Kick-off: folding six-rotor airframe

Builders of heavy-lift survey and cargo drones want a bare airframe to which they add their own drive units, speed controllers, flight controller, battery and payload. They carry it to site in a van, open it by hand and fly. We expect to make 100 a year.

**Size and mass**
- Span over the arm tips 1958 mm, for 36 inch rotors.
- Folded and standing on its own gear: within 1200 x 1200 mm and 800 mm high.
- At least 550 mm clear between the left and right gear at ground level, and 350 mm under the payload mounting.
- Bare frame 7.2 kg.

**Loads**
- Take-off mass up to 78 kg, with up to 40 kg of payload carried underneath.
- A 2 g pull in flight.
- A 3 g landing, level or tail first. Tail first, the two rear ends of the gear take 58% of the load.

**Handling**
- One person folds and opens it without tools, with no more than 60 N of hand force to lock an arm.
- A locked arm must not open through vibration or a snagged cable.
- The battery is changed without dismantling anything.

**What it must fit**
- Drive units of 2 kg that clamp on a 40 mm round tube, located by 3 mm cross holes 17 and 35 mm from the tip. Their leads run inside the arms and need a 20 mm passage.
- A 14-cell battery, 51.8 V, 12 kg, 180 x 200 x 140 mm. Its plug has two 12 mm contacts 23 mm apart. Hover draws about 210 A, shared among six speed controllers.
- Flight controllers with 30.5 or 45 mm square hole patterns.
- One payload or charging socket of the AS150U size.

The aircraft works outdoors and in dust. Customers service it themselves, so worn or bent pieces must come off singly.

## Design

**What the loads come to**

At 78 kg and 2 g each rotor pulls 78 × 9.81 × 2 / 6 = 255 N, rounded up to 256. I take it at the inner drive hole, 944 mm from the centre. A level 3 g landing puts 78 × 9.81 × 3 / 4 = 574 N into each of four legs. Tail first, each rear skid end takes about 670 N. A 2 kg drive unit then pulls its arm down with about 60 N.

**Which way the arms fold**

Folding sideways keeps everything level, but fails here. With fold axes 427 mm from the centre, neighbouring axes are also 427 mm apart, while each outer arm reaches 552 mm beyond its axis. Laid along the hub's sides, the arms would meet unless stacked at two heights. Stopped at 90°, they would span nearly 1,400 mm.

Folding down uses the space beside the landing gear. The axis lies 631 mm above the floor, so the tip hangs 631 − 552 = 79 mm clear. An axis inside radius 348 would put the tip on the floor. One beyond about 500 would break the 1200 mm limit, as the levers reach 98 mm further out.

**A hinge that thrust closes**

The hinge pin lies 22 mm under the arm's axis, so thrust presses the joint faces together and the latch carries no flight load. The moment at the pin is 256 × 0.517 = 132 N m. With the pressure centred about 36 mm above the pin, the pin is pulled with 3.7 kN. The latch's preload adds 1.2 × (55 − 36) / 36 = 0.6 kN. Over two sections of 28 mm² that makes 77 MPa in shear, against more than 500 for the steel. The pin is hardened 420 stainless and runs in two PTFE-lined bushes.

Sleeves of 7075 grip the tubes. Folded, a heel on the outer sleeve rests on the inner one. The face centres part by 32 mm, so motor leads need that much slack.

**Locking it by hand**

A threaded collar would have to pass hinge ears that reach 28 mm below the axis. That means a bore of at least 56 mm and several turns on each arm. I choose a toggle: a lever on the inner sleeve and a link to the outer one. Shut, the lever lies 8.8° past dead centre.

In a 3 g landing the drive unit tries to open the joint with 60 × 517 / 55 = 560 N at the link. Setting the link 0.3 mm long gives an estimated 1.2 kN of preload. Dead centre adds 0.16 mm of squeeze, so I size the latch for 2.0 kN. A coarse and a fine thread lengthen the link by 0.2 mm a turn. Link, barrels and lever pin are 420 at 32 HRC. A ball-detent pin through lever and outer sleeve stops a snag from lifting the lever.

**Tubes and plates**

The arms are 40 x 0.9 mm tube in 7075-T6. Where the stub leaves its socket the moment is 256 × 0.711 = 182 N m, or 172 MPa on 1,057 mm³, against a yield near 500.

Carbon tube is the rival. With a 1.5 mm wall to stand the slit clamps it weighs 0.28 g/mm against 0.31, and is about twice as stiff. I take the aluminium because clamps and cross pins load it locally, and it dents visibly where a laminate may split inside. The price is a tip deflection in hover of about 10 mm, twice carbon's.

The hub is two 2 mm plates of 7075, 48 mm apart. Each arm loads each plate with 256 × 0.774 / 0.050 = 4.0 kN. Two 4 mm spring pins per arm in each plate take that in shear, at 250 MPa bearing, half the plate's yield, so the screws only clamp. Hub walls and box sides carry little and are 1.5 mm phenolic laminate.

**Battery, payload and current**

Putting the pack inside the hub would spread the plates from 48 to over 140 mm. Instead a box hangs below, with a door at the front. Between its posts it is 186 mm wide for the 180 mm pack. Straps hold the pack, so the door carries none of its weight.

The pack plugs upward into a bought socket rated at 250 A, in front of the door. Two 35 mm² leads run to a distribution board with six pairs of pads. The flight controller sits on a plate under the cover, and the payload socket in a holder on the front wall.

The payload hangs from a 2 mm tray below the box. Six posts hold it, each with a hole beside it for the payload's M4 screws, and clamps tie it to the legs.

**Legs propped at the tray**

Struts held only at the hub would have a lever of 343 − 141 = 202 mm, measured from the socket's mouth, and see 228 MPa in a level landing. Clamping them at the tray cuts the lever to 135 mm and the stress to 152 MPa, in 25 x 1.2 mm tube. The rear struts have a 2 mm wall, for a tail-first landing. The skids are 25 x 1.5 mm. Tail first, one bends at its tee with 670 × 0.2845 = 191 N m, or 310 MPa.

**Making a hundred a year**

No shape repeats often enough to need dies or moulds. Sheets are routed, with reliefs at the roots of their tabs. Tubes are sawn, and all but the skids are drilled in jigs. Sleeves, sockets and clamps are milled from block, so their inner corners have cutter radii, and each sleeve's hinge and latch holes are reamed in one set-up. Pins are turned, hardened and ground. The cover is printed in PA12. Door hinges, draw latches, bushes, straps and safety pins are bought.

**Assembly and service**

Pillars, leg sockets and battery socket go on the lower plate first. The arm roots follow, lined up on their stubs, then the box, board, walls, upper plate and cover. Tray and landing gear come next, and are pinched only once everything is in place. Arms and latches go on last.

An outer arm comes off after its lever pin and hinge pin. Pinch screws need a torque driver: 0.5 N m on the arms and tray clamps, 0.8 on leg sockets and tees. More would dent the tubes.

**Check against the brief**

- Span: met, 1958 mm. Rotors midway between the drive holes stand 953 mm apart, 39 mm more than their diameter.
- Folded size: met for the bare frame, about 1050 mm over the levers and 712 mm high.
- Ground clearances: met. There are 640 mm between the pads, about 625 at the tee bolts, and 402 under the tray's fittings.
- Mass: missed. I estimate 8.4 kg against 7.2. Milled fittings and landing gear are the first places to save. The thicker rear struts below account for 0.2 of it, and plungers, fuses and dampers will add more. Drives, battery and full payload add 64 kg, which stays under 78: will the buyer accept at least 8.5 kg, or must the fittings be redrawn lighter?
- 2 g pull: met by calculation at the hinge pin, in the plates' pin holes, and for the tube in bending. The tube's added squeeze under its clamps, the sleeves, root sockets, the hub plates round their openings and arm vibration are to be tested.
- Payload of 40 kg: to be proof-loaded, through the tray's six 4.5 mm holes. Without them the customer would have to drill the tray. They lie 14 mm outside the posts, where a key passes the box.
- Level 3 g landing: struts met by calculation in bending; their added squeeze under the clamps and everything else in the path are to be tested.
- Tail-first landing: to be tested, and the weakest point. Simple statics put 2.0 kN into a rear strut. If skid and tees shared none of the bending, the front struts' 1.2 mm wall would see about 550 MPa there with the push along it, above yield. The rear struts' 2 mm wall brings that to 2,000 × 135 / 770 + 13 = 364 MPa. The front strut is pulled with 1.3 kN meanwhile, about 370 MPa in its thinner wall. Both stay under the yield near 500. How much skid and tees share needs a drop test.
- Folding without tools: met, with pin and lever.
- Locking force: to be tested, estimated at 30 to 45 N with greased pivots. Dry pivots would overstress the link, so grease is a service item.
- Security of the lock: missed. The over-centre lever and its pin give it only if the user fits the pin. As it can be forgotten, a spring plunger that locks the lever as it shuts must replace it. The plunger's ramp, its seat in the lever and its release are to be worked out.
- Battery change: met. Latches, door and straps open by hand, and the 180 mm pack slides out between posts 186 mm apart.
- Controller patterns: met, the plate has 3.4 mm holes on both squares.
- Payload socket: the holder's window is 29.4 x 13.4 mm, which must be compared with the AS150U's drawing before release.
- Drive seats: met in size. How hard a drive unit's clamp may grip the 0.9 mm wall is to be tested.
- Lead passage: met. The joint is open to 20 mm, and a 3 mm pin crosses each tube beside it. On the axis the pin would leave 17.6 mm above and below, and the leads would have to part there. It lies 12 mm above the axis instead, which leaves 2 × (12 − 1.5) = 21 mm clear round it.
- Current: met at the socket, 250 A against 210. Not shown for leads and board: the board's copper thickness must be worked out, and the heating of both measured. Protection is missed: there is no fuse, so it rests with the pack. Each speed controller's feed must get one that blows on a short but holds through a 2 g pull, as a single fuse at the socket could stop all six rotors in flight. Their rating and place are to be worked out. A short ahead of them still rests with the pack.
- Outdoor use: metals are anodised, stainless, coated or bronze, but the hub is not sealed. Dust and rain are to be tested, and the power board needs a protective coating, still to be chosen.
- Single-piece service: met for outer arms, latches and pads, missed for struts, arm roots, hub walls and the box's sides and back. A strut comes out only with its skid, an arm root or hub wall only with the upper plate off, and a box panel only with tray and box floor off. Split fittings would free the struts, and screws in place of tabs the box panels, but both add weight, and roots and hub walls would still need the plate off: can the buyer live with all of these as they are?

An arm must be lowered by hand, because its heel has no buffer. Let slip, it could strike someone, so each joint needs a damper, whose size and weight are to be worked out.

The model below has no plungers, fuses or dampers yet. They must be in it before release, and the buyer must have answered on mass and service.

design.py (build123d, millimetres) builds the pieces and their assembly, and ends with product, the parts list, where each made piece names the folder of its shop programs. Its other words: bodies: what moves as one, the first standing still; joins: how the copies of a body hold; joints: a tree, each at 0 in the pose drawn; stops: copies that meet at the end of a range; loops: pins that close a linkage; cables: drawn only; order: each copy with the way it comes from, and how far; show: about six seconds of the product at work; carries: the load of its use; yearly: how many are made in a year; spec: the ratings, loads, sizes and flows of such a product; tools: tool points with their payload; tolerances: datums, sizes and fits that matter, by piece. Part 1 of 2:

FILE: design.py
"""Umbrella-folding hexacopter frame, 1958 mm span, with battery box and lower tray. Sold bare: no motors, no drives."""
import math

from build123d import *


# ---------------------------------------------------------------- materials
PLATE = "aluminium 7075-T6"
SHEET = "phenolic laminate"
TUBE = "aluminium 7075-T6"
ALLOY, HARD_ALLOY = "aluminium 6061-T6", "aluminium 7075-T6"
STAINLESS, PIN_STEEL = "stainless steel 303", "stainless steel 420"
TOGGLE_HRC = 32  # barrels, link and lever pin are of PIN_STEEL, hardened and tempered so far back that their threads stay tough

# ---------------------------------------------------------------- screws, ISO metric coarse
M2, M3, M4 = 2, 3, 4  # every screw without a lock nut goes in with medium thread lock
M2_CLEAR, M3_CLEAR, M4_CLEAR = 2.4, 3.4, 4.5
M2_CORE, M3_CORE, M4_CORE = 1.6, 2.5, 3.3
M3_SEAT = 6  # spot face for an ISO 4762 head
# Pinch screws are set with a torque driver, as more would dent the thin tubes: 0.5 N m on arms and tray clamps, 0.8 on leg sockets and tees
TAP_DEPTH, CORE_DEPTH = 10, 12  # blind M3 holes
SET_SCREW_L = 8
LEAD_IN = 0.4
SPRING_PIN_GRIP = 0.08  # an ISO 8752 pin closes up in its drilled hole, and leaves no play
SLIT = 1.5
SAW_D = 63  # the slitting saw leaves its arc at the end of each slit

# ---------------------------------------------------------------- overall
SPAN, SKID_GAP = 1958, 640
ARMS = 6
ARM_ANGLES = [k * 360 / ARMS for k in range(ARMS)]
ARM_Z = 653
ARM_D, ARM_WALL = 40, 0.9  # seat for clamp-on drive units made for 40 mm tube
TUBE_PLAY = 0.1  # bores over the stock tube, which is bought within 0.05
TIP_HOLES, SIDE_HOLE_D = (17, 35), 3

# ---------------------------------------------------------------- hub
PLATE_T, PANEL_T, FLOOR_T, HUB_GAP = 2, 1.5, 1.5, 48
HUB_FLAT, HUB_FACE, HUB_EAR_W = 180, 202, 54  # centre to the long edges and to the arm faces
LOWER_TOP, UPPER_BOTTOM = ARM_Z - HUB_GAP / 2, ARM_Z + HUB_GAP / 2
HUB_BOTTOM, HUB_TOP = LOWER_TOP - PLATE_T, UPPER_BOTTOM + PLATE_T
WALL_R, WALL_L, WALL_TABS = 176, 141, (-40, 40)  # middle of the wall
WALL_ANGLES = [a - 90 for a in ARM_ANGLES]  # the front wall comes first
TAB_L, TAB_PLAY, TAB_TAPER, RELIEF_R = 12, 0.2, 0.8, 1.2
RIB_X, RIB_L, RIB_TABS = 100, 186, (-82, -28, 28, 82)
RIB_WINDOW, RIB_WINDOWS = (40, 26), (-56, 0, 56)  # ways for the motor leads
HATCH, HATCH_CORNER = 152, 30  # opening under the cover
MAST_HOLE_D, MAST_Y, MAST_SLOT, MAST_SLOT_Y, TIE_HOLE = 4, 155, (14, 3), -138, (145, 45)
MID_VENT, END_VENT, SIDE_VENT, VENT_AT, VENT_CORNER = (72, 84), (132, 30), (30, 80), 68, 8  # air from the battery box to the power board
POST_D = 6
COVER_SCREWS = [(-92, -55), (92, -55), (-92, 55), (92, 55), (0, -92), (0, 92)]
SOCKET_X, SOCKET_WINDOW, SOCKET_SCREW = -11, (31, 15), 12.5
SWITCH_X, SWITCH_HOLE = 36, 14
FRONT_TABS = (*WALL_TABS, SOCKET_X)  # the third tab takes the push of a plug
# The red holder is sold empty. A payload or charging socket of the AS150U size goes in flush with its face, and two set screws grip its flanks.
HOLDER, HOLDER_T, HOLDER_CORNER = (45, 32), 8, 4
HOLDER_WINDOW, WINDOW_R = (29.4, 13.4), 3.5
# The battery's plug goes up into a panel socket of the QS12 class, whose mouth lies flush with the hub's underside before the door
PLUG, PLUG_H, PLUG_R, PLUG_PITCH, PLUG_DEPTH, CONTACT_D = (46, 22), 22, 5, 23, 16, 12
PLUG_Y, PLUG_PLAY, PLUG_SCREW, PLUG_EAR = -135, 0.3, 28, (9, 8)
TERMINAL_D, TERMINAL_L, TERMINAL_Z = 15, 14, 14  # insulating sleeves round its solder cups
BOARD, BOARD_T, BOARD_CORNER, BOARD_HOLES, BOARD_POST_L = (100, 64), 2, 4, (88, 52), 20
PACK_VOLTS, PACK_AMPS = 51.8, 250  # 14 cells; the lasting current
BOARD_INLET, INLET_HOLE, LEAD_D = (PLUG_PITCH / 2, -21), 8, 12  # lands of the 35 mm2 battery leads
OUTLETS, OUTLET_PITCH, OUTLET_HOLE = [(43, 0), (29, 19), (-29, 19), (-43, 0), (-29, -19), (29, -19)], 10.5, 3.5  # a pair toward each arm
DECK, DECK_HOLES, DECK_PATTERNS, DECK_SLOT = (104, 104), (90, 90), (30.5, 45), (44, 14)  # controller plate

# ---------------------------------------------------------------- cover
COVER, COVER_CORNER, COVER_WALL = 172, 34, 1.6
COVER_EAVES, COVER_H, COVER_FLAT = 20, 33, 82
COVER_EAR_D, COVER_EAR_T, COVER_HOLE, COVER_DIMPLE = 9, 3, 3.8, (12, 0.6)

# ---------------------------------------------------------------- arm roots
BLOCK_W, BLOCK_L, BLOCK_FRAME, BLOCK_SCREW = 52, 36, 8, 22.5
RING_T, RING_R = 6, (130, 159)  # two rings hold the inner end of each stub
TOP_WINDOW, SIDE_WINDOW, BLOCK_WINDOW_R = (20, 38), (14, 34), 6.5
BLOCK_ROWS = (-BLOCK_FRAME / 2, BLOCK_FRAME / 2 - BLOCK_L)
ROOT_PIN_D, ROOT_PIN_L, ROOT_PIN_Y = 4, 8, 15  # two spring pins in each plate take the arm's moment as shear, so that the screws only clamp
ROOT_SLEEVE_L, ROOT_LUG_L, ROOT_SLIT_END = 31, 18, 12
STUB_START = 124

# ---------------------------------------------------------------- folding joint: x along the arm, 0 at the joint face
JOINT_R = 433
SLEEVE_D, INNER_L, OUTER_L = 43, 78, 71
INNER_SEAT, OUTER_SEAT = 15, 5  # face to the tube's end
KEEL, RIB_ROOT_R, TOE_R = 22, 8.5, 3.2  # land and blends that the cutters leave along the lugs
LUG_W, LUG_DEPTH, LUG_L, LUG_CORNER = 13, 29, 22, 1.5
PINCH_Z, PINCH_EDGE, PINCH_SEAT = -25, 5, 5.5
WINDOW_L, WINDOW_W, WINDOW_Z = 14, 3.5, 10.5
INNER_WINDOW_X, OUTER_WINDOW_X, SIDE_HOLE_PITCH = -46, 37, 37
TUBE_PIN_Z, TUBE_PIN_L = 12, 40  # a hollow spring pin through the side holes next to the joint clocks and keeps each tube, and passes over the motor leads
SLIT_L = 22  # travel of the saw's centre into a sleeve
EAR_R, ARCH_W, ARCH_DEPTH = 6, 25, 12.5
HINGE = (-EAR_R, -KEEL)
SIDE_PLAY, SPIGOT_L, PASSAGE_D = 0.2, 5, 20
KNUCKLE_W = ARCH_W - 2 * SIDE_PLAY
HEEL, HEEL_T, GUSSET_L = 11, 4, 6  # the arm is lowered by hand until its heel meets the broad end of the keel
ANVIL_W = 32  # under the fork's length the keel is broader than the arch, so that both ears are rooted in it
PIN_D, PIN_PLAY, PIN_L = 6, 0.03, SLEEVE_D + 0.2
PIN_TAP, PIN_CORE = 7.1, 8.2  # the pin is solid where it is sheared
BUSH_D, BUSH_L, BUSH_GRIP = 8, 10, 0.04  # ISO 3547 wrapped bush in an H7 bore
FORK_W, FORK_GAP, FORK_R, FORK_L, FORK_FLOOR = 14, 4.6, 5.5, 28, 22.5
PIVOT, ANCHOR = (-FORK_R, 32), (6, 33)  # the lever on the inner sleeve; the link on the outer one, higher, for more travel past dead centre
LEVER_PIN_D, BARREL_D, RUN_PLAY = 5, 8, 0.05  # pin and barrels go in with molybdenum disulphide grease, renewed at each service
LEVER_ARM, LEVER_TAIL, LEVER_TIP = 70, 12.5, 97
LEVER_W, LEVER_HEAD_W, LEVER_HEAD_L, LEVER_TAIL_CHAMFER, LEVER_TOP, LEVER_T = 20, 26, 25, 4, 10.5, 2.5
CHEEK_Z, LEVER_EYE_R = 3.5, 6
LEVER_PIN_L, LEVER_PIN_TAP = LEVER_HEAD_W + 0.2, (9, 10)  # depth of thread and core at each end
SAFETY_X, SAFETY_Z, SAFETY_R, SAFETY_D = 18.5, -3.5, 3.5, 3.1  # ears for the safety pin, which passes through the outer sleeve's fork
SAFETY_FORK_D = 3.6  # wider there, as the preload bows the lever by 0.25
SAFETY_PIN_D, SAFETY_HEAD, SAFETY_PULL, LANYARD_D = 3, (6, 4), 30, 0.8  # a ball-detent pin on a lanyard, put in for flight
LANYARD_BIGHT = 20  # the cord, 50 long, loops so far out beyond the pin's head, and lets the pin come right out
LINK_SLOT_END, KEY_WAY_D = 72, 3.2  # 0.3 clear of the link when the arm hangs on its heel; a hole behind the eye lets a key reach the link
ROD_D, ROD_THREAD_L, ROD_FINE_L, ROD_PITCH, ROD_FINE_PITCH, ROD_PAST = 4, 16, 10, 0.7, 0.5, 2
ROD_KEY, ROD_KEY_DEPTH, LOCK_TAP, LOCK_CORE = 2, 2.5, 9, 10.5  # a hex key turns the link, and a brass-tipped set screw locks it
LINK_BACK = 5  # the link is screwed so far into the lever's barrel
ROD_KEY_HOLE = (2.05, 3.5)  # its pilot, with room for the broach's chips
LINK_PRELOAD = 0.3  # the link is set so much longer than snug: 1.2 kN, twice a 3 g landing's, and 40 N at the lever's tip
# Shut, the lever's eye lies on the outer sleeve, which takes the link 9 degrees past dead centre.
LEVER_DROP = math.degrees(math.asin((PIVOT[1] - LEVER_EYE_R - math.sqrt(SLEEVE_D ** 2 - FORK_GAP ** 2) / 2) / LEVER_ARM))
LEVER_PLACE = Pos(PIVOT[0], 0, PIVOT[1]) * Rot(0, LEVER_DROP, 0)
EYE = (LEVER_PLACE * Pos(LEVER_ARM, 0, 0)).position
LINK_L = math.hypot(EYE.X - ANCHOR[0], EYE.Z - ANCHOR[1])
LINK_DROP = math.degrees(math.asin((ANCHOR[1] - EYE.Z) / LINK_L))
LINK_PLACE = Pos(ANCHOR[0], 0, ANCHOR[1]) * Rot(0, LINK_DROP, 0)
ROD_L = math.floor(LINK_L + 2 * ROD_PAST)
STUB_L, ARM_L = JOINT_R - INNER_SEAT - STUB_START, SPAN / 2 - JOINT_R - OUTER_SEAT
FOLD = 90

# ---------------------------------------------------------------- battery box and tray
BOX_W, BOX_L, BOX_H, FLOOR_LIP = 204, 230, 165, 2.5
FLOOR_TOP = HUB_BOTTOM - BOX_H
SIDE_TABS, BACK_TABS = (-104, 0, 104), (-70, 70)
BOX_POSTS = [(x, y) for x in (-96, 96) for y in (-63, 0, 63)]
STUD_L = 16  # joins each box post to the tray pillar under it
DOOR_POST, BACK_POST, BACK_POST_X, BACK_SCREW_PITCH = (6, 10), (6, 6), 36, 120  # they carry the floor's ends, and walls, hinges and keepers are screwed to them
PACK, STRAP_W, STRAP_T, STRAP_X, STRAP_SLOT = (180, 200, 140), 25, 1, 58, (28, 3)  # the battery, and its two straps
CUSHION, DOOR_CUSHION_Z = (150, 30, 4), (490, 570)  # foam strips under the battery and on the door
DOOR_TOP, DOOR_NOTCH, DOOR_NOTCH_X = HUB_BOTTOM - 4, (28, 20), (-35, 26)
DOOR_BOTTOM = FLOOR_TOP - FLOOR_T
LEAF_T, LEAF_L, HINGE_L, KNUCKLE_R, HINGE_PITCH = 1, 17, 26, 2.5, 16.5
HINGE_Z, DOOR_LEAF_HOLE, WALL_LEAF_HOLE = (509, 579), 8, 13.5
DOOR_AXIS = (PANEL_T + LEAF_T - KNUCKLE_R - BOX_W / 2, LEAF_T - KNUCKLE_R - BOX_L / 2)
HINGE_GAP = KNUCKLE_R + 0.2  # from the hinge axis to the edges of door and wall
LATCH_Z, LATCH_HOLES, KEEPER_HOLES = (512, 575), (-19, -13), (11, 16)  # from the door's outer right corner
BAIL_W, BAIL_D, LATCH_W, LATCH_L, LATCH_COLLAR = 18, 1.6, 12, 27, (3.6, 2.5)
KEEPER_W, KEEPER_T, KEEPER_LIP = 9, 1.5, 4.5
LATCH_DRAW = 0.5  # shut, the spring-wire bail is stretched by this, and draws the keeper against the door's edge with about 100 N
LATCH_PIVOT, BAIL_PIVOT, BAIL_BAR = (-6, -5), (-13, -4.7), (KEEPER_T + BAIL_D / 2 - LATCH_DRAW, -2)  # 22 degrees past dead centre; the bail slants toward the box, and draws the door shut
TRAY, TRAY_CORNER, TRAY_SCREW_X = (372, 224), 25, 175
PAYLOAD_HOLES = [(x + math.copysign(14, x), y) for x, y in BOX_POSTS]  # for M4, beside the posts and outside the box, where a key reaches them
TRAY_TOP = DOOR_BOTTOM - HUB_GAP

# ---------------------------------------------------------------- landing gear
LEG_D, STRUT_WALL, SKID_WALL, SPLAY, LEG_Y = 25, 1.2, 1.5, 19.5, 77
REAR_STRUT_WALL = 2  # for a tail-first landing
PAD_D, PAD_GRIP, SKID_L = 46, 1.5, 768
SKID_X, SKID_Z = (SKID_GAP + PAD_D) / 2, PAD_D / 2
FITTING_D, FITTING_LUG_W, FITTING_LUG, FITTING_SCREW, FITTING_SEAT = 29, LUG_W, 22.5, 18.5, 5.5
TEE_D, TEE_L, TEE_H, TEE_FLOOR = 30, 45, 45, 14
TEE_SCREWS, TEE_BOLT, TEE_FLATS, TEE_FLAT_D = (19.5, 29.5, 39.5), 37, 28, 8
TEE_NOTCH_Z, TEE_NOTCH_W, TEE_NOTCH_DEPTH = 24.5, 3.2, 7.5  # parts the skid's pinch lug from the strut's
TEE_SAW = (-31, 21)  # where the slitting saw's centre stops
PAD_L, PAD_WALL = SKID_L / 2 - LEG_Y - TEE_L / 2, (PAD_D - LEG_D + PAD_GRIP) / 2
LEG_SCREW_X, LEG_SCREW_PITCH = (110, 143), 36
FOOT_T, FOOT_EAR_R, FOOT_W, FOOT_IN, FOOT_OUT = 3, 4.5, 30, 1, 25  # flange of the leg socket
LEG_SOCKET_L, LEG_SHOULDER, LEG_FLOOR, LEG_VENT_D, LEG_PINCH = 35, 11, 7, 18, (22, 30.5)
LEG_BREAK = 2.5  # how far the slitting saw goes into the socket's bore
CLAMP_T, CLAMP_R, CLAMP_TAB_W, CLAMP_EAR, CLAMP_SCREW = 7, 16.5, 12, (-21, 13), -17  # the pinch faces the tray, its screw close to the strut
CLAMP_Z = TRAY_TOP - PLATE_T - CLAMP_T / 2


def leg_x(z):
    """Where a strut's axis lies at the height z."""
    return SKID_X - (z - SKID_Z) * math.tan(math.radians(SPLAY))


STRUT_L = (HUB_BOTTOM - SKID_Z) / math.cos(math.radians(SPLAY)) - LEG_FLOOR - TEE_FLOOR
FOOT_HOLES = [(x - leg_x(HUB_BOTTOM), s * LEG_SCREW_PITCH / 2) for x in LEG_SCREW_X for s in (-1, 1)]
CLAMP_TAB = TRAY_SCREW_X - leg_x(CLAMP_Z)
LEG_PLANE = Plane.XY.rotated((0, -SPLAY, 0))  # its z runs up a right-hand strut

# ---------------------------------------------------------------- hole patterns
CENTRE, LOW, HIGH = Align.CENTER, Align.MIN, Align.MAX
ON_FLOOR, HANGING = (CENTRE, CENTRE, LOW), (CENTRE, CENTRE, HIGH)


def corners(width, length):
    return [(a * width / 2, b * length / 2) for a in (-1, 1) for b in (-1, 1)]


def round_hub(points, angles=ARM_ANGLES):
    """Points given along and across one arm, repeated for all six."""
    return [tuple(Vector(*p).rotate(Axis.Z, a))[:2] for a in angles for p in points]


ROOT_SCREWS = round_hub([(r, s * BLOCK_SCREW) for r in (*RING_R, *[HUB_FACE + row for row in BLOCK_ROWS]) for s in (-1, 1)])
KEY_SCREWS = round_hub([(r, 0) for r in RING_R])
ROOT_PINS = round_hub([(HUB_FACE + BLOCK_ROWS[1], s * ROOT_PIN_Y) for s in (-1, 1)])
LOWER_KEY_SCREWS = round_hub([(RING_R[1], 0)])  # the inner ring has none below, where the box would hide it
PLUG_SCREWS = [(s * PLUG_SCREW, PLUG_Y) for s in (-1, 1)]
HINGE_POST = (PANEL_T + LEAF_T + (DOOR_POST[0] - BOX_W) / 2, DOOR_AXIS[1] + WALL_LEAF_HOLE)
KEEPER_POST = ((BOX_W - DOOR_POST[0]) / 2 - PANEL_T, HINGE_POST[1])
BACK_POSTS = [(s * BACK_POST_X, (BOX_L - BACK_POST[1]) / 2 - PANEL_T) for s in (-1, 1)]
WALL_POSTS = [HINGE_POST, KEEPER_POST, *BACK_POSTS]
HINGE_ROWS = (-HINGE_PITCH / 2, HINGE_PITCH / 2)
# Across each wall post, from the middle of its foot: sideways and up.
HINGE_POST_HOLES = [(0, z + row - FLOOR_TOP) for z in HINGE_Z for row in HINGE_ROWS]
KEEPER_POST_HOLES = [(y - PANEL_T - BOX_L / 2 - KEEPER_POST[1], z - FLOOR_TOP) for z in LATCH_Z for y in KEEPER_HOLES]
BACK_POST_HOLES = [(0, (BOX_H + s * BACK_SCREW_PITCH) / 2) for s in (-1, 1)]
LEG_SCREWS = [(a * x, b * LEG_Y + s * LEG_SCREW_PITCH / 2) for a in (-1, 1) for b in (-1, 1) for x in LEG_SCREW_X for s in (-1, 1)]
INNER_PINCH = (PINCH_EDGE - INNER_L, LUG_L - PINCH_EDGE - INNER_L)
OUTER_PINCH = (OUTER_L - PINCH_EDGE, OUTER_L - LUG_L + PINCH_EDGE)
ROOT_PINCH = (ROOT_SLEEVE_L - PINCH_EDGE, ROOT_SLEEVE_L - ROOT_LUG_L + PINCH_EDGE)
INNER_HOLES = ((INNER_WINDOW_X - SIDE_HOLE_PITCH / 2, 0), (INNER_WINDOW_X + SIDE_HOLE_PITCH / 2, TUBE_PIN_Z))
OUTER_HOLES = ((OUTER_WINDOW_X - SIDE_HOLE_PITCH / 2, TUBE_PIN_Z), (OUTER_WINDOW_X + SIDE_HOLE_PITCH / 2, 0))
SAFETY_HOLE = (LEVER_PLACE * Pos(SAFETY_X, 0, SAFETY_Z)).position
SLIT_Z = 1 - ARM_D / 2 - SAW_D / 2  # the saw's centre, so that it breaks 1 into the bore


# ================================================================ shared features
def near(sketch, points, reach=1.0):
    """The corners of a sketch that lie at the given points."""
    return [v for v in sketch.vertices() if any(math.dist((v.X, v.Y), p) < reach for p in points)]


def cross_holes(points, d, length=200):
    """Holes along y through (x, z) points, to subtract."""
    with BuildPart(mode=Mode.PRIVATE) as holes:
        with Locations(*[Pos(x, 0, z) * Rot(90, 0, 0) for x, z in points]):
            Cylinder(d / 2, length)
    return holes.part


def lead_ins(point, d, width):
    """The chamfers at both mouths of a hole along y through a piece of that width, to subtract."""
    with BuildPart(mode=Mode.PRIVATE) as mouths:
        with Locations(*both_ends(*point, width)):
            Cone(d / 2, d / 2 + LEAD_IN, LEAD_IN, align=HANGING)
    return mouths.part


def both_ends(x, z, length):
    """At each end of a pin that lies across the arm, looking outward."""
    return [Pos(x, s * length / 2, z) * Rot(-90 * s, 0, 0) for s in (-1, 1)]


def blind_thread(d, core, depth, core_depth):
    """A tapped hole that goes down from z = 0, to subtract."""
    with BuildPart(mode=Mode.PRIVATE) as hole:
        Cylinder(d / 2, depth, align=HANGING)
        Cylinder(core / 2, core_depth, align=HANGING)
    return hole.part


def pinch_holes(places, seat):
    """Spot face and clearance on the +z side of each place, thread on the other, to subtract."""
    with BuildPart(mode=Mode.PRIVATE) as holes:
        with Locations(*places):
            Cylinder(M3 / 2, 2 * seat, align=HANGING)
            Cylinder(M3_CLEAR / 2, seat, align=ON_FLOOR)
            with Locations((0, 0, seat)):
                Cylinder(M3_SEAT / 2, seat, align=ON_FLOOR)
    return holes.part


def saw_cut(plane, start, end):
    """What the slitting saw takes as its centre goes from start to end, to subtract."""
    with BuildPart(mode=Mode.PRIVATE) as cut:
        with BuildSketch(plane):
            SlotArc(Edge.make_line(start, end), SAW_D)
        extrude(amount=SLIT / 2, both=True)
    return cut.part


def tube_seat(plane, d, depth):
    """A bore with its lead-in, down from the plane, to subtract."""
    with BuildPart(mode=Mode.PRIVATE) as seat:
        with Locations(plane):
            Cylinder((d + TUBE_PLAY) / 2, depth, align=HANGING)
            Cone((d + TUBE_PLAY) / 2, (d + TUBE_PLAY) / 2 + LEAD_IN, LEAD_IN, align=HANGING)
    return seat.part


def side_plane(x, z):
    """On a sleeve's middle plane, looking at the side of the screw heads (-y)."""
    return Pos(x, 0, z) * Rot(90, 0, 0)


def end_plane(x, way):
    return Plane(origin=(x, 0, 0), z_dir=(way, 0, 0))


# ================================================================ hub
def tab_slots(places):
    with BuildSketch(mode=Mode.PRIVATE) as slots:
        with Locations(*places):
            SlotCenterToCenter(TAB_L, PANEL_T + TAB_PLAY)
    return slots.sketch_local


def hub_outline():
    """What both hub plates share: twelve corners, the screws and pins of roots, legs and cover, the slots of walls and ribs."""
    with BuildSketch(mode=Mode.PRIVATE) as hub:
        RegularPolygon(HUB_FLAT, ARMS, major_radius=False)
        with PolarLocations(HUB_FACE, ARMS):
            Rectangle(BLOCK_L, HUB_EAR_W, align=(HIGH, CENTRE))
            Rectangle(BLOCK_L, HUB_EAR_W, align=(LOW, CENTRE), mode=Mode.SUBTRACT)
        by_radius = hub.vertices().sort_by_distance((0, 0, 0))
        fillet(by_radius[:2 * ARMS], 5)
        fillet(hub.vertices().sort_by_distance((0, 0, 0))[-2 * ARMS:], 2)
        with Locations(*ROOT_SCREWS, *LEG_SCREWS, *COVER_SCREWS):
            Circle(M3_CLEAR / 2, mode=Mode.SUBTRACT)
        with Locations(*ROOT_PINS):
            Circle(ROOT_PIN_D / 2, mode=Mode.SUBTRACT)
        add(tab_slots([Rot(0, 0, a) * Pos(WALL_R, t) * Rot(0, 0, 90) for a in WALL_ANGLES for t in WALL_TABS]), mode=Mode.SUBTRACT)
        add(tab_slots([Pos(SOCKET_X, -WALL_R)]), mode=Mode.SUBTRACT)
        add(tab_slots([Pos(s * RIB_X, t) * Rot(0, 0, 90) for s in (-1, 1) for t in RIB_TABS]), mode=Mode.SUBTRACT)
    return hub.sketch_local


def make_upper_plate():
    with BuildPart() as plate:
        with BuildSketch():
            add(hub_outline())
            RectangleRounded(HATCH, HATCH, HATCH_CORNER, mode=Mode.SUBTRACT)
            with Locations((0, -MAST_Y), (0, MAST_Y)):
                Circle(MAST_HOLE_D / 2, mode=Mode.SUBTRACT)
            with Locations((0, MAST_SLOT_Y)):
                SlotOverall(*MAST_SLOT, mode=Mode.SUBTRACT)
            with Locations(*KEY_SCREWS, TIE_HOLE, (-TIE_HOLE[0], TIE_HOLE[1])):
                Circle(M3_CLEAR / 2, mode=Mode.SUBTRACT)
        extrude(amount=PLATE_T)
    return plate.part


def box_slots():
    wall_x, back_y = (BOX_W - PANEL_T) / 2, (BOX_L - PANEL_T) / 2
    return tab_slots([Pos(s * wall_x, t) * Rot(0, 0, 90) for s in (-1, 1) for t in SIDE_TABS] + [Pos(t, back_y) for t in BACK_TABS])


def make_lower_plate():
    with BuildPart() as plate:
        with BuildSketch():
            add(hub_outline())
            add(box_slots(), mode=Mode.SUBTRACT)
            with Locations(*LOWER_KEY_SCREWS, *BOX_POSTS, *WALL_POSTS, *PLUG_SCREWS, *corners(*BOARD_HOLES), *corners(*DECK_HOLES)):
                Circle(M3_CLEAR / 2, mode=Mode.SUBTRACT)
            with Locations((0, PLUG_Y)):
                RectangleRounded(PLUG[0] + 2 * PLUG_PLAY, PLUG[1] + 2 * PLUG_PLAY, PLUG_R, mode=Mode.SUBTRACT)
            RectangleRounded(*MID_VENT, VENT_CORNER, mode=Mode.SUBTRACT)
            with Locations((0, -VENT_AT), (0, VENT_AT)):
                RectangleRounded(*END_VENT, VENT_CORNER, mode=Mode.SUBTRACT)
            with Locations((-VENT_AT, 0), (VENT_AT, 0)):
                RectangleRounded(*SIDE_VENT, VENT_CORNER, mode=Mode.SUBTRACT)
        extrude(amount=PLATE_T)
    return plate.part


def tabbed_panel(left, right, height, tabs, below=PLATE_T):
    """A panel that stands between two plates; each tab has a tapered end and a relief at its root."""
    shoulder = (height - TAB_PLAY) / 2
    with BuildSketch(mode=Mode.PRIVATE) as panel:
        with Locations((left, 0)):
            Rectangle(right - left, 2 * shoulder, align=(LOW, CENTRE))
        with Locations(*[(t, (PLATE_T - below) / 2) for t in tabs]):
            Rectangle(TAB_L, 2 * shoulder + PLATE_T + below)
        chamfer([v for v in panel.vertices() if abs(v.Y) > height / 2], TAB_TAPER)
        with Locations(*[(t, 0) for t in tabs]):
            with GridLocations(TAB_L + 2 * RELIEF_R, 2 * shoulder, 2, 2):
                Circle(RELIEF_R, mode=Mode.SUBTRACT)
    return panel.sketch_local


def make_hub_wall():
    with BuildPart() as wall:
        with BuildSketch():
            add(tabbed_panel(-WALL_L / 2, WALL_L / 2, HUB_GAP, WALL_TABS))
        extrude(amount=PANEL_T)
    return wall.part


def make_front_wall():
    with BuildPart() as wall:
        with BuildSketch():
            add(tabbed_panel(-WALL_L / 2, WALL_L / 2, HUB_GAP, FRONT_TABS))
            with Locations((SOCKET_X, 0)):
                RectangleRounded(*SOCKET_WINDOW, WINDOW_R, mode=Mode.SUBTRACT)
                with Locations((0, -SOCKET_SCREW), (0, SOCKET_SCREW)):
                    Circle(M3_CLEAR / 2, mode=Mode.SUBTRACT)
            with Locations((SWITCH_X, 0)):
                RectangleRounded(SWITCH_HOLE, SWITCH_HOLE, RELIEF_R, mode=Mode.SUBTRACT)
        extrude(amount=PANEL_T)
    return wall.part


def make_hub_rib():
    with BuildPart() as rib:
        with BuildSketch():
            add(tabbed_panel(-RIB_L / 2, RIB_L / 2, HUB_GAP, RIB_TABS))
            with Locations(*[(x, 0) for x in RIB_WINDOWS]):
                SlotOverall(*RIB_WINDOW, mode=Mode.SUBTRACT)
        extrude(amount=PANEL_T)
    return rib.part


def make_controller_plate():
    with BuildPart() as plate:
        with BuildSketch():
            RectangleRounded(*DECK, (DECK[0] - DECK_HOLES[0]) / 2)
            with Locations(*corners(*DECK_HOLES), *[p for size in DECK_PATTERNS for p in corners(size, size)]):
                Circle(M3_CLEAR / 2, mode=Mode.SUBTRACT)
            with Locations((0, -DECK[1] / 3), (0, DECK[1] / 3)):
                SlotOverall(*DECK_SLOT, mode=Mode.SUBTRACT)
        extrude(amount=PANEL_T)
    return plate.part


def post(length):
    """A round spacer, tapped M3 at both ends."""
    with BuildPart() as bar:
        Cylinder(POST_D / 2, length, align=ON_FLOOR)
        chamfer(bar.edges().filter_by(GeomType.CIRCLE), 0.3)
        if length > 2 * CORE_DEPTH:
            with Locations(Pos(0, 0, length), Rot(180, 0, 0)):
                add(blind_thread(M3, M3_CORE, TAP_DEPTH, CORE_DEPTH), mode=Mode.SUBTRACT)
        else:
            Cylinder(M3 / 2, length, align=ON_FLOOR, mode=Mode.SUBTRACT)
    return bar.part


def make_pillar():
    return post(HUB_GAP)


def make_box_post():
    return post(BOX_H)


def make_board_post():
    return post(BOARD_POST_L)


def make_power_board():
    with BuildPart() as board:
        with BuildSketch():
            RectangleRounded(*BOARD, BOARD_CORNER)
            with Locations(*corners(*BOARD_HOLES)):
                Circle(1.6, mode=Mode.SUBTRACT)
            with Locations(BOARD_INLET, (-BOARD_INLET[0], BOARD_INLET[1])):
                Circle(INLET_HOLE / 2, mode=Mode.SUBTRACT)
            with Locations(*OUTLETS):
                with GridLocations(0, OUTLET_PITCH, 1, 2):
                    Circle(OUTLET_HOLE / 2, mode=Mode.SUBTRACT)
        extrude(amount=BOARD_T)
    return board.part


def make_socket_holder():
    with BuildPart() as holder:
        with BuildSketch():
            RectangleRounded(*HOLDER, HOLDER_CORNER)
            RectangleRounded(*HOLDER_WINDOW, WINDOW_R, mode=Mode.SUBTRACT)
            with Locations((0, -SOCKET_SCREW), (0, SOCKET_SCREW)):
                Circle(M3 / 2, mode=Mode.SUBTRACT)
        extrude(amount=HOLDER_T)
        with Locations((0, 0, HOLDER_T / 2)):
            Cylinder(M3 / 2, HOLDER[0], rotation=(0, 90, 0), mode=Mode.SUBTRACT)
    return holder.part


def make_battery_socket():
    """Bought. Its mouth is at z = 0; two ears with brass threads lie on the plate, and the sleeved solder cups point along y."""
    poles = [(s * PLUG_PITCH / 2, 0) for s in (-1, 1)]
    with BuildPart() as socket:
        with BuildSketch():
            RectangleRounded(*PLUG, PLUG_R)
        extrude(amount=PLUG_H)
        with BuildSketch(Plane.XY.offset(PLATE_T)):
            SlotCenterToCenter(2 * PLUG_SCREW, PLUG_EAR[0])
            with Locations((-PLUG_SCREW, 0), (PLUG_SCREW, 0)):
                Circle(M3 / 2, mode=Mode.SUBTRACT)
        extrude(amount=PLUG_EAR[1])
        with Locations(*poles):
            Cylinder(CONTACT_D / 2, PLUG_DEPTH, align=ON_FLOOR, mode=Mode.SUBTRACT)
        with Locations(*[Pos(x, PLUG[1] / 2 - PLUG_R / 2, TERMINAL_Z) * Rot(-90, 0, 0) for x, _ in poles]):
            Cylinder(TERMINAL_D / 2, TERMINAL_L + PLUG_R / 2, align=ON_FLOOR)
    return socket.part


def roofed_octagon(inset):
    """The cover's shape, smaller all round by inset."""
    half, slope = COVER / 2, (COVER_H - COVER_EAVES) / (COVER - COVER_FLAT) * 2
    with BuildPart(mode=Mode.PRIVATE) as shape:
        with BuildSketch() as plan:
            Rectangle(COVER - 2 * inset, COVER - 2 * inset)
            chamfer(plan.vertices(), COVER_CORNER - inset * (2 - math.sqrt(2)))
            fillet(plan.vertices(), 4 - inset)
        extrude(amount=COVER_H)
        eaves = COVER_EAVES - 4 * slope - inset
        for plane in (Plane.XZ, Plane.YZ):
            with BuildSketch(plane):
                Polygon((-half - 4, 0), (half + 4, 0), (half + 4, eaves), (COVER_FLAT / 2, COVER_H - inset),
                        (-COVER_FLAT / 2, COVER_H - inset), (-half - 4, eaves), align=None)
            extrude(amount=COVER, both=True, mode=Mode.INTERSECT)
    return shape.part


def make_cover():
    pitch = math.degrees(math.atan2(COVER_H - COVER_EAVES, (COVER - COVER_FLAT) / 2))
    with BuildPart() as cover:
        add(roofed_octagon(0))
        with BuildSketch():
            for x, y in COVER_SCREWS:
                SlotArc(Edge.make_line((x, y), (0.86 * x, 0.86 * y)), COVER_EAR_D)
            with Locations(*COVER_SCREWS):
                Circle(COVER_HOLE / 2, mode=Mode.SUBTRACT)
        extrude(amount=COVER_EAR_T)
        add(roofed_octagon(COVER_WALL), mode=Mode.SUBTRACT)
        with Locations(Pos(0, -(COVER + COVER_FLAT) / 4, (COVER_EAVES + COVER_H) / 2) * Rot(pitch, 0, 0)):
            Cylinder(COVER_DIMPLE[0] / 2, 2 * COVER_DIMPLE[1], mode=Mode.SUBTRACT)
    return cover.part


# ================================================================ arm roots and folding joints
def sleeve_section(under=LUG_W, depth=LUG_DEPTH, fork=False):
    """Across a sleeve: the round, the rib underneath and, if asked, the rib of the fork on top."""
    with BuildSketch(mode=Mode.PRIVATE) as section:
        Circle(SLEEVE_D / 2)
        Rectangle(under, depth, align=(CENTRE, HIGH))
        if fork:
            Rectangle(FORK_W, ANCHOR[1] + FORK_R + 1, align=(CENTRE, LOW))
        fillet([v for v in section.vertices() if abs(math.hypot(v.X, v.Y) - SLEEVE_D / 2) < 0.01 and abs(v.Y) > 1], RIB_ROOT_R)
    return section.sketch_local


def under_lug(end, way, length, far, keel=KEEL):
    """Side view of what is cut from the rib to leave the pinch lug at the sleeve's end; far: the outline beyond it."""
    inner, low = end + way * length, -LUG_DEPTH - 10
    with BuildSketch(mode=Mode.PRIVATE) as cut:
        with BuildLine():
            Polyline((end - way * 5, -keel), (end, -keel), (end, -LUG_DEPTH), (inner, -LUG_DEPTH), (inner, -keel), *far,
                     (far[-1][0], low), (end - way * 5, low), close=True)
        make_face()
        fillet(near(cut, [(end, -LUG_DEPTH), (inner, -LUG_DEPTH)]), LUG_CORNER)
        fillet(near(cut, [(inner, -keel), *far[:-1]]), TOE_R)
    return cut.sketch_local


def over_fork(centre, way):
    """Side view of what is cut from the top rib to leave a round eye with a sloping back."""
    x, z = centre
    toe = (way * (FORK_L - 4), KEEL)
    lean = math.atan2(z - toe[1], abs(toe[0] - x)) + math.asin(FORK_R / math.dist(toe, centre))
    touch = (x + way * FORK_R * math.sin(lean), z + FORK_R * math.cos(lean))
    front, top = x - way * FORK_R, z + 2 * FORK_R
    with BuildSketch(mode=Mode.PRIVATE) as cut:
        with BuildLine():
            Polyline((front, z), (front - way * 2, z), (front - way * 2, top), (way * (FORK_L + 2), top), (way * (FORK_L + 2), KEEL), toe, touch)
            ThreePointArc(touch, (x, z + FORK_R), (front, z))
        make_face()
        fillet(near(cut, [toe]), TOE_R)
    return cut.sketch_local


def sleeve_openings(window_x, holes):
    """Four oblong windows, four side holes and the slot of the fork, to subtract."""
    with BuildPart(mode=Mode.PRIVATE) as openings:
        with BuildSketch(Plane.XZ):
            with Locations((window_x, -WINDOW_Z), (window_x, WINDOW_Z)):
                SlotOverall(WINDOW_L, WINDOW_W)
            with Locations(*holes):
                Circle(SIDE_HOLE_D / 2)
        extrude(amount=SLEEVE_D, both=True)
        with Locations((0, 0, FORK_FLOOR)):
            Box(2 * FORK_L, FORK_GAP, SLEEVE_D, align=ON_FLOOR)
    return openings.part


def root_threads(rows):
    """The blind holes for the screws of both hub plates, to subtract."""
    with BuildPart(mode=Mode.PRIVATE) as holes:
        with Locations(Pos(0, 0, HUB_GAP / 2), Pos(0, 0, -HUB_GAP / 2) * Rot(180, 0, 0)):
            with Locations(*[(x, s * BLOCK_SCREW) for x in rows for s in (-1, 1)]):
                add(blind_thread(M3, M3_CORE, TAP_DEPTH, CORE_DEPTH))
    return holes.part


def make_root_ring():
    with BuildPart() as ring:
        with BuildSketch(Plane.YZ):
            RectangleRounded(BLOCK_W, HUB_GAP, 1)
        extrude(amount=RING_T / 2, both=True)
        add(tube_seat(end_plane(RING_T / 2, 1), ARM_D, RING_T), mode=Mode.SUBTRACT)
        add(tube_seat(end_plane(-RING_T / 2, -1), ARM_D, 1), mode=Mode.SUBTRACT)
        add(root_threads([0]), mode=Mode.SUBTRACT)
        Cylinder(M3 / 2, HUB_GAP, mode=Mode.SUBTRACT)  # screws here reach on into the stub and key it
    return ring.part


def make_root_socket():
    """The block stands between the hub plates, behind x = 0."""
    with BuildPart() as socket:
        with BuildSketch(Plane.YZ):
            add(sleeve_section())
        extrude(amount=ROOT_SLEEVE_L)
        with BuildSketch(Plane.XZ):
            add(under_lug(ROOT_SLEEVE_L, -1, ROOT_LUG_L, [(-1, -HUB_GAP / 2)], HUB_GAP / 2))
        extrude(amount=SLEEVE_D, both=True, mode=Mode.SUBTRACT)
        Box(BLOCK_L, BLOCK_W, HUB_GAP, align=(HIGH, CENTRE, CENTRE))
        for plane, window in ((Plane.XY, TOP_WINDOW), (Plane.XZ, SIDE_WINDOW)):
            with BuildSketch(plane):
                with Locations((BLOCK_FRAME - BLOCK_L, 0)):
                    RectangleRounded(*window, BLOCK_WINDOW_R, align=(LOW, CENTRE))
            extrude(amount=BLOCK_W, both=True, mode=Mode.SUBTRACT)
        add(root_threads(BLOCK_ROWS), mode=Mode.SUBTRACT)
        with Locations(Pos(BLOCK_ROWS[1], 0, HUB_GAP / 2), Pos(BLOCK_ROWS[1], 0, -HUB_GAP / 2) * Rot(180, 0, 0)):
            with Locations((0, -ROOT_PIN_Y), (0, ROOT_PIN_Y)):
                Cylinder(ROOT_PIN_D / 2, ROOT_PIN_L - PLATE_T, align=HANGING, mode=Mode.SUBTRACT)
                with Locations((0, 0, PLATE_T - ROOT_PIN_L)):
                    Cone(0, ROOT_PIN_D / 2, 0.3 * ROOT_PIN_D, align=HANGING, mode=Mode.SUBTRACT)
        add(tube_seat(end_plane(ROOT_SLEEVE_L, 1), ARM_D, ROOT_SLEEVE_L + BLOCK_L), mode=Mode.SUBTRACT)
        add(pinch_holes([side_plane(x, PINCH_Z) for x in ROOT_PINCH], PINCH_SEAT), mode=Mode.SUBTRACT)
        add(saw_cut(Plane.XZ, (ROOT_SLEEVE_L + SAW_D, SLIT_Z), (ROOT_SLIT_END, SLIT_Z)), mode=Mode.SUBTRACT)
    return socket.part


def make_inner_sleeve():
    with BuildPart() as sleeve:
        with BuildSketch(Plane.YZ):
            add(sleeve_section())
        extrude(amount=-INNER_L)
        with BuildSketch(Plane.YZ):  # the keel broadens where it carries the ears and the heel meets it
            add(sleeve_section(ANVIL_W, fork=True))
        extrude(amount=-FORK_L)
        with BuildSketch(Plane.XZ):
            add(under_lug(-INNER_L, 1, LUG_L, [(1, -KEEL)]))
            add(over_fork(PIVOT, -1))
        extrude(amount=SLEEVE_D, both=True, mode=Mode.SUBTRACT)
        with BuildSketch(Plane.XZ):  # the legs of the arch are the hinge's ears
            with Locations((HINGE[0], 0)):
                Rectangle(2 * EAR_R, KEEL, align=(CENTRE, HIGH))
            with Locations(HINGE):
                Circle(EAR_R)
        extrude(amount=SLEEVE_D / 2, both=True)
        with BuildSketch(Plane.XZ) as root:  # each ear blends into the keel
            with Locations(HINGE):
                Circle(EAR_R)
                Rectangle(3 * EAR_R, EAR_R, align=(HIGH, LOW))
            fillet(near(root, [(-2 * EAR_R, -KEEL)]), TOE_R)
        extrude(amount=ANVIL_W / 2, both=True)
        with Locations((0, 0, -KEEL)):  # between the blends the land for the heel is flat
            Box(FORK_L, ARCH_W, EAR_R, align=(HIGH, CENTRE, HIGH), mode=Mode.SUBTRACT)
        with BuildSketch(Plane.YZ) as arch:
            Circle(ARCH_W / 2)
            Rectangle(ARCH_W, SLEEVE_D, align=(CENTRE, HIGH))
        extrude(amount=-ARCH_DEPTH, mode=Mode.SUBTRACT)
        extrude(offset(arch.sketch, LEAD_IN, mode=Mode.PRIVATE), amount=-LEAD_IN, taper=45, mode=Mode.SUBTRACT)
        with BuildSketch(Plane.YZ):
            Circle(PASSAGE_D / 2)
        extrude(amount=-INNER_SEAT, mode=Mode.SUBTRACT)
        add(tube_seat(end_plane(-INNER_L, -1), ARM_D, INNER_L - INNER_SEAT), mode=Mode.SUBTRACT)
        add(sleeve_openings(INNER_WINDOW_X, INNER_HOLES), mode=Mode.SUBTRACT)
        add(cross_holes([HINGE], PIN_D), mode=Mode.SUBTRACT)
        add(lead_ins(HINGE, PIN_D, SLEEVE_D), mode=Mode.SUBTRACT)
        add(cross_holes([PIVOT], LEVER_PIN_D), mode=Mode.SUBTRACT)
        add(lead_ins(PIVOT, LEVER_PIN_D, FORK_W), mode=Mode.SUBTRACT)
        add(pinch_holes([side_plane(x, PINCH_Z) for x in INNER_PINCH], PINCH_SEAT), mode=Mode.SUBTRACT)
        add(saw_cut(Plane.XZ, (-INNER_L - SAW_D, SLIT_Z), (SLIT_L - INNER_L, SLIT_Z)), mode=Mode.SUBTRACT)
    return sleeve.part

def make_outer_sleeve():
    heel_z = HINGE[1] - HEEL
    with BuildPart() as sleeve:
        with BuildSketch(Plane.YZ):
            add(sleeve_section())
        extrude(amount=OUTER_L)
        with BuildSketch(Plane.YZ):
            add(sleeve_section(fork=True))
        extrude(amount=FORK_L)
        with BuildSketch(Plane.YZ):
            add(sleeve_section(KNUCKLE_W, -heel_z))
        extrude(amount=GUSSET_L)
        with BuildSketch(Plane.YZ):  # the spigot enters the arch
            Circle(KNUCKLE_W / 2)
            Rectangle(KNUCKLE_W, -heel_z, align=(CENTRE, HIGH))
        extrude(amount=-SPIGOT_L)
        with BuildSketch(Plane.XZ):  # knuckle and heel
            with Locations(HINGE):
                Circle(EAR_R)
            with Locations((HINGE[0], heel_z)):
                Rectangle(EAR_R, HEEL + EAR_R, align=(LOW, LOW))
        extrude(amount=KNUCKLE_W / 2, both=True)
        with BuildSketch(Plane.XZ):
            add(under_lug(OUTER_L, -1, LUG_L, [(GUSSET_L - 3, -KEEL), (HINGE[0] + HEEL_T, heel_z - 1)]))
            add(over_fork(ANCHOR, 1))
        extrude(amount=SLEEVE_D, both=True, mode=Mode.SUBTRACT)
        with Locations((ANCHOR[0] - FORK_R, 0, KEEL)):  # the fork stands clear of the joint face
            Box(FORK_R, SLEEVE_D, SLEEVE_D, align=(HIGH, CENTRE, LOW), mode=Mode.SUBTRACT)
        with BuildSketch(Plane.YZ):
            Circle(PASSAGE_D / 2)
        extrude(amount=2 * EAR_R, both=True, mode=Mode.SUBTRACT)
        add(tube_seat(end_plane(OUTER_L, 1), ARM_D, OUTER_L - OUTER_SEAT), mode=Mode.SUBTRACT)
        add(sleeve_openings(OUTER_WINDOW_X, OUTER_HOLES), mode=Mode.SUBTRACT)
        add(cross_holes([HINGE], BUSH_D), mode=Mode.SUBTRACT)
        add(lead_ins(HINGE, BUSH_D, KNUCKLE_W), mode=Mode.SUBTRACT)
        add(cross_holes([ANCHOR], BARREL_D), mode=Mode.SUBTRACT)
        add(lead_ins(ANCHOR, BARREL_D, FORK_W), mode=Mode.SUBTRACT)
        add(cross_holes([(SAFETY_HOLE.X, SAFETY_HOLE.Z)], SAFETY_FORK_D), mode=Mode.SUBTRACT)
        add(pinch_holes([side_plane(x, PINCH_Z) for x in OUTER_PINCH], PINCH_SEAT), mode=Mode.SUBTRACT)
        add(saw_cut(Plane.XZ, (OUTER_L + SAW_D, SLIT_Z), (OUTER_L - SLIT_L, SLIT_Z)), mode=Mode.SUBTRACT)
    return sleeve.part


def make_lever():
    """About its pivot, with the link's eye on +x."""
    under, head_end = LEVER_TOP - LEVER_T, LEVER_HEAD_L - LEVER_TAIL
    with BuildPart() as lever:
        with BuildSketch(Plane.XZ) as cheek:
            with Locations((0, CHEEK_Z)):
                Rectangle(LEVER_ARM, LEVER_TOP - CHEEK_Z, align=(LOW, LOW))
            with Locations((-LEVER_TAIL, under)):
                Rectangle(LEVER_TAIL + LEVER_TIP, LEVER_T, align=(LOW, LOW))
            for x, z, r in ((0, 0, FORK_R), (SAFETY_X, SAFETY_Z, SAFETY_R), (LEVER_ARM, 0, LEVER_EYE_R)):
                with Locations((x, z)):
                    Circle(r)
                    Rectangle(2 * r, LEVER_TOP - z, align=(CENTRE, LOW))
            roots = [(-FORK_R, under), (LEVER_ARM + LEVER_EYE_R, under)]
            roots += [(x, CHEEK_Z) for x in (FORK_R, SAFETY_X - SAFETY_R, SAFETY_X + SAFETY_R, LEVER_ARM - LEVER_EYE_R)]
            fillet(near(cheek, roots), TOE_R)
        extrude(amount=LEVER_HEAD_W / 2, both=True)
        with BuildSketch() as plan:  # the cheeks lie flush with the top, and step out with its head
            with Locations((-LEVER_TAIL, 0)):
                Rectangle(LEVER_HEAD_L, LEVER_HEAD_W, align=(LOW, CENTRE))
                Rectangle(LEVER_TAIL + LEVER_TIP, LEVER_W, align=(LOW, CENTRE))
            chamfer(near(plan, [(-LEVER_TAIL, s * LEVER_HEAD_W / 2) for s in (-1, 1)]), LEVER_TAIL_CHAMFER)
            fillet(near(plan, [(head_end, s * LEVER_W / 2) for s in (-1, 1)]), 2.8)
            fillet(near(plan, [(LEVER_TIP, s * LEVER_W / 2) for s in (-1, 1)]), 1)
        extrude(amount=LEVER_TOP, both=True, mode=Mode.INTERSECT)
        with BuildSketch(Plane.XY.offset(under)):  # the channel over the forks, and the slot for the link
            with Locations((LEVER_ARM - LEVER_EYE_R - 3, 0)):
                RectangleRounded(LEVER_TIP, FORK_W + 2 * SIDE_PLAY, 4.5, align=(HIGH, CENTRE))
            with Locations((LINK_SLOT_END, 0)):
                SlotOverall(LEVER_ARM / 2, FORK_GAP, align=(HIGH, CENTRE))
        extrude(amount=-SLEEVE_D, mode=Mode.SUBTRACT)
        add(cross_holes([(0, 0)], LEVER_PIN_D), mode=Mode.SUBTRACT)
        add(cross_holes([(LEVER_ARM, 0)], BARREL_D), mode=Mode.SUBTRACT)
        add(cross_holes([(SAFETY_X, SAFETY_Z)], SAFETY_D), mode=Mode.SUBTRACT)
        with Locations((LEVER_ARM + LEVER_EYE_R, 0, 0)):
            Cylinder(KEY_WAY_D / 2, 2 * LEVER_EYE_R, rotation=(0, 90, 0), mode=Mode.SUBTRACT)
        add(lead_ins((0, 0), LEVER_PIN_D, LEVER_HEAD_W), mode=Mode.SUBTRACT)
        add(lead_ins((LEVER_ARM, 0), BARREL_D, LEVER_W), mode=Mode.SUBTRACT)
    return lever.part


def barrel(length):
    """A pivot pin along z that is tapped across for the link."""
    with BuildPart(mode=Mode.PRIVATE) as pin:
        Cylinder((BARREL_D - RUN_PLAY) / 2, length)
        chamfer(pin.edges().filter_by(GeomType.CIRCLE), LEAD_IN)
        Cylinder(ROD_D / 2, 2 * BARREL_D, rotation=(0, 90, 0), mode=Mode.SUBTRACT)
    return pin.part


def make_sleeve_barrel():
    return barrel(FORK_W - 4 * SIDE_PLAY)


def make_lever_barrel():
    with BuildPart() as pin:
        add(barrel(LEVER_W))
        with Locations((0, 0, LEVER_W / 2)):  # for the set screw that locks the link
            add(blind_thread(M3, M3_CORE, LOCK_TAP, LOCK_CORE), mode=Mode.SUBTRACT)
    return pin.part


def make_link_rod():
    """M4 at z = 0, M4 x 0.5 and a hex socket at the lever's end: a turn lengthens the link by 0.2."""
    with BuildPart() as rod:
        Cylinder(ROD_D / 2, ROD_L, align=ON_FLOOR)
        chamfer(rod.edges().filter_by(GeomType.CIRCLE), 0.5)
        with BuildSketch(Plane.XY.offset(ROD_L)):
            RegularPolygon(ROD_KEY / 2, 6, major_radius=False)
        extrude(amount=-ROD_KEY_DEPTH, mode=Mode.SUBTRACT)
        with Locations((0, 0, ROD_L)):
            Cylinder(ROD_KEY_HOLE[0] / 2, ROD_KEY_HOLE[1], align=HANGING, mode=Mode.SUBTRACT)
    return rod.part


def make_lever_pin():
    with BuildPart() as pin:
        Cylinder((LEVER_PIN_D - RUN_PLAY) / 2, LEVER_PIN_L, align=ON_FLOOR)
        chamfer(pin.edges().filter_by(GeomType.CIRCLE), 0.3)
        with Locations(Pos(0, 0, LEVER_PIN_L), Rot(180, 0, 0)):
            add(blind_thread(M3, M3_CORE, *LEVER_PIN_TAP), mode=Mode.SUBTRACT)
    return pin.part


def make_hinge_pin():
    with BuildPart() as pin:
        Cylinder((PIN_D - PIN_PLAY) / 2, PIN_L, align=ON_FLOOR)
        chamfer(pin.edges().filter_by(GeomType.CIRCLE), 0.3)
        with Locations(Pos(0, 0, PIN_L), Rot(180, 0, 0)):
            add(blind_thread(M4, M4_CORE, PIN_TAP, PIN_CORE), mode=Mode.SUBTRACT)
    return pin.part


def make_safety_pin():
    """Bought, with its lanyard."""
    with BuildPart() as pin:
        Cylinder(SAFETY_PIN_D / 2, LEVER_W + SAFETY_PIN_D, align=HANGING)
        Cylinder(SAFETY_HEAD[0] / 2, SAFETY_HEAD[1], align=ON_FLOOR)
        ends = pin.edges().filter_by(GeomType.CIRCLE).sort_by(Axis.Z)
        chamfer([ends[0], ends[-1]], 0.6)
    return pin.part


def tube(d, wall, length):
    """A length of tube along x."""
    with BuildPart(mode=Mode.PRIVATE) as stock:
        with BuildSketch(Plane.YZ):
            Circle(d / 2)
            Circle(d / 2 - wall, mode=Mode.SUBTRACT)
        extrude(amount=length)
    return stock.part


STUB_KEYS = [r - STUB_START for r in RING_R]
STUB_HOLES = [(JOINT_R + x - STUB_START, z) for x, z in INNER_HOLES]
ARM_HOLES = [(x - OUTER_SEAT, z) for x, z in OUTER_HOLES] + [(ARM_L - x, 0) for x in TIP_HOLES]
STRUT_HOLE = TEE_BOLT - TEE_FLOOR


def make_arm_stub():
    with BuildPart() as stub:
        add(tube(ARM_D, ARM_WALL, STUB_L))
        add(cross_holes(STUB_HOLES, SIDE_HOLE_D), mode=Mode.SUBTRACT)
        with Locations(*[(x, 0) for x in STUB_KEYS]):
            Cylinder(M3_CLEAR / 2, 2 * ARM_D, mode=Mode.SUBTRACT)
    return stub.part


def make_arm_tube():
    with BuildPart() as arm:
        add(tube(ARM_D, ARM_WALL, ARM_L))
        add(cross_holes(ARM_HOLES, SIDE_HOLE_D), mode=Mode.SUBTRACT)
    return arm.part


# ================================================================ battery box and tray
def make_left_side():
    """Seen from outside: x runs from the back to the front."""
    front = -DOOR_AXIS[1] - HINGE_GAP
    with BuildPart() as side:
        with BuildSketch():
            add(tabbed_panel(-BOX_L / 2, front, BOX_H, SIDE_TABS, FLOOR_T))
            with Locations(*[(-DOOR_AXIS[1] - WALL_LEAF_HOLE, z - FLOOR_TOP - BOX_H / 2) for z in HINGE_Z]):
                with GridLocations(0, HINGE_PITCH, 1, 2):
                    Circle(M3_CLEAR / 2, mode=Mode.SUBTRACT)
        extrude(amount=PANEL_T)
    return side.part


def make_right_side():
    """Seen from outside: x runs from the front to the back."""
    with BuildPart() as side:
        with BuildSketch():
            add(tabbed_panel(-BOX_L / 2, BOX_L / 2, BOX_H, SIDE_TABS, FLOOR_T))
            with Locations(*[(y - PANEL_T - BOX_L / 2, z - FLOOR_TOP - BOX_H / 2) for y in KEEPER_HOLES for z in LATCH_Z]):
                Circle(M2_CLEAR / 2, mode=Mode.SUBTRACT)
        extrude(amount=PANEL_T)
    return side.part


def make_box_back():
    half = BOX_W / 2 - PANEL_T - TAB_PLAY
    with BuildPart() as back:
        with BuildSketch():
            add(tabbed_panel(-half, half, BOX_H, BACK_TABS, FLOOR_T))
            with Locations(*corners(2 * BACK_POST_X, BACK_SCREW_PITCH)):
                Circle(M3_CLEAR / 2, mode=Mode.SUBTRACT)
        extrude(amount=PANEL_T)
    return back.part


def make_box_floor():
    with BuildPart() as floor:
        with BuildSketch():
            with Locations((0, DOOR_AXIS[1] + HINGE_GAP)):
                RectangleRounded(BOX_W + 2 * FLOOR_LIP, BOX_L / 2 + FLOOR_LIP - DOOR_AXIS[1] - HINGE_GAP, 2, align=(CENTRE, LOW))
            add(box_slots(), mode=Mode.SUBTRACT)
            with Locations(*BOX_POSTS, *WALL_POSTS):
                Circle(M3_CLEAR / 2, mode=Mode.SUBTRACT)
            with Locations(*corners(2 * STRAP_X, PACK[1] + STRAP_T)):
                SlotOverall(*STRAP_SLOT, mode=Mode.SUBTRACT)
        extrude(amount=FLOOR_T)
    return floor.part


def wall_post(section, holes, d):
    """A rectangular bar between floor and hub, tapped M3 at both ends, and along x for the screws of its wall."""
    with BuildPart() as bar:
        Box(*section, BOX_H, align=ON_FLOOR)
        with Locations(Pos(0, 0, BOX_H), Rot(180, 0, 0)):
            add(blind_thread(M3, M3_CORE, TAP_DEPTH, CORE_DEPTH), mode=Mode.SUBTRACT)
        with Locations(*[(0, y, z) for y, z in holes]):
            Cylinder(d / 2, section[0], rotation=(0, 90, 0), mode=Mode.SUBTRACT)
    return bar.part


def make_hinge_post():
    return wall_post(DOOR_POST, HINGE_POST_HOLES, M3)


def make_keeper_post():
    return wall_post(DOOR_POST, KEEPER_POST_HOLES, M2)


def make_back_post():
    return wall_post(BACK_POST, BACK_POST_HOLES, M3)


def make_cushion():
    with BuildPart() as cushion:
        Box(*CUSHION, align=ON_FLOOR)
    return cushion.part


def make_battery_strap():
    """Bought. From the floor's underside, as it lies round the battery; it is drawn tight behind the door."""
    height = FLOOR_T + CUSHION[2] + PACK[2]
    with BuildPart() as strap:
        with BuildSketch(Plane.YZ):
            with Locations((0, height / 2)):
                RectangleRounded(PACK[1] + 2 * STRAP_T, height + 2 * STRAP_T, STRAP_T + 0.5)
                RectangleRounded(PACK[1], height, 0.5, mode=Mode.SUBTRACT)
        extrude(amount=STRAP_W / 2, both=True)
    return strap.part


def make_door():
    """Seen from the front, from its lower edge up; battery leads leave by the two notches."""
    left, height = DOOR_AXIS[0] + HINGE_GAP, DOOR_TOP - DOOR_BOTTOM
    with BuildPart() as door:
        with BuildSketch():
            with Locations((left, 0)):
                RectangleRounded(BOX_W / 2 - left, height, 1, align=(LOW, LOW))
            with Locations(*[(x, height) for x in DOOR_NOTCH_X]):
                RectangleRounded(DOOR_NOTCH[0], 2 * DOOR_NOTCH[1], 4, mode=Mode.SUBTRACT)
            with Locations(*[(DOOR_AXIS[0] + DOOR_LEAF_HOLE, z - DOOR_BOTTOM) for z in HINGE_Z]):
                with GridLocations(0, HINGE_PITCH, 1, 2):
                    Circle(M3_CLEAR / 2, mode=Mode.SUBTRACT)
            with Locations(*[(BOX_W / 2 + x, z - DOOR_BOTTOM) for x in LATCH_HOLES for z in LATCH_Z]):
                Circle(M2_CLEAR / 2, mode=Mode.SUBTRACT)
        extrude(amount=PANEL_T)
    return door.part


def make_tray():
    with BuildPart() as tray:
        with BuildSketch():
            RectangleRounded(*TRAY, TRAY_CORNER)
            with Locations(*BOX_POSTS):
                Circle(M3_CLEAR / 2, mode=Mode.SUBTRACT)
            with Locations(*PAYLOAD_HOLES, *corners(2 * TRAY_SCREW_X, 2 * LEG_Y)):
                Circle(M4_CLEAR / 2, mode=Mode.SUBTRACT)
        extrude(amount=PLATE_T)
    return tray.part


def hinge_leaf(hole, knuckles, side):
    """Bought. A leaf along x, about the hinge's axis z; knuckles: (middle, length) of each."""
    offset = side * (KNUCKLE_R - LEAF_T / 2)
    with BuildPart() as leaf:
        with Locations((HINGE_GAP, offset)):
            Box(LEAF_L - HINGE_GAP, LEAF_T, HINGE_L, align=(LOW, CENTRE, CENTRE))
        for z, length in knuckles:
            with Locations((0, 0, z)):
                Cylinder(KNUCKLE_R, length)
                with Locations((0, offset)):
                    Box(2 * HINGE_GAP, LEAF_T, length, align=(LOW, CENTRE, CENTRE))
        add(cross_holes([(hole, s * HINGE_PITCH / 2) for s in (-1, 1)], M3_CLEAR), mode=Mode.SUBTRACT)
        if len(knuckles) > 1:
            Cylinder(1.2, HINGE_L)
        else:
            Cylinder(1.25, HINGE_L, mode=Mode.SUBTRACT)
    return leaf.part


def make_wall_leaf():
    return hinge_leaf(WALL_LEAF_HOLE, [(s * HINGE_L * 3 / 8, HINGE_L / 4) for s in (-1, 1)], -1)
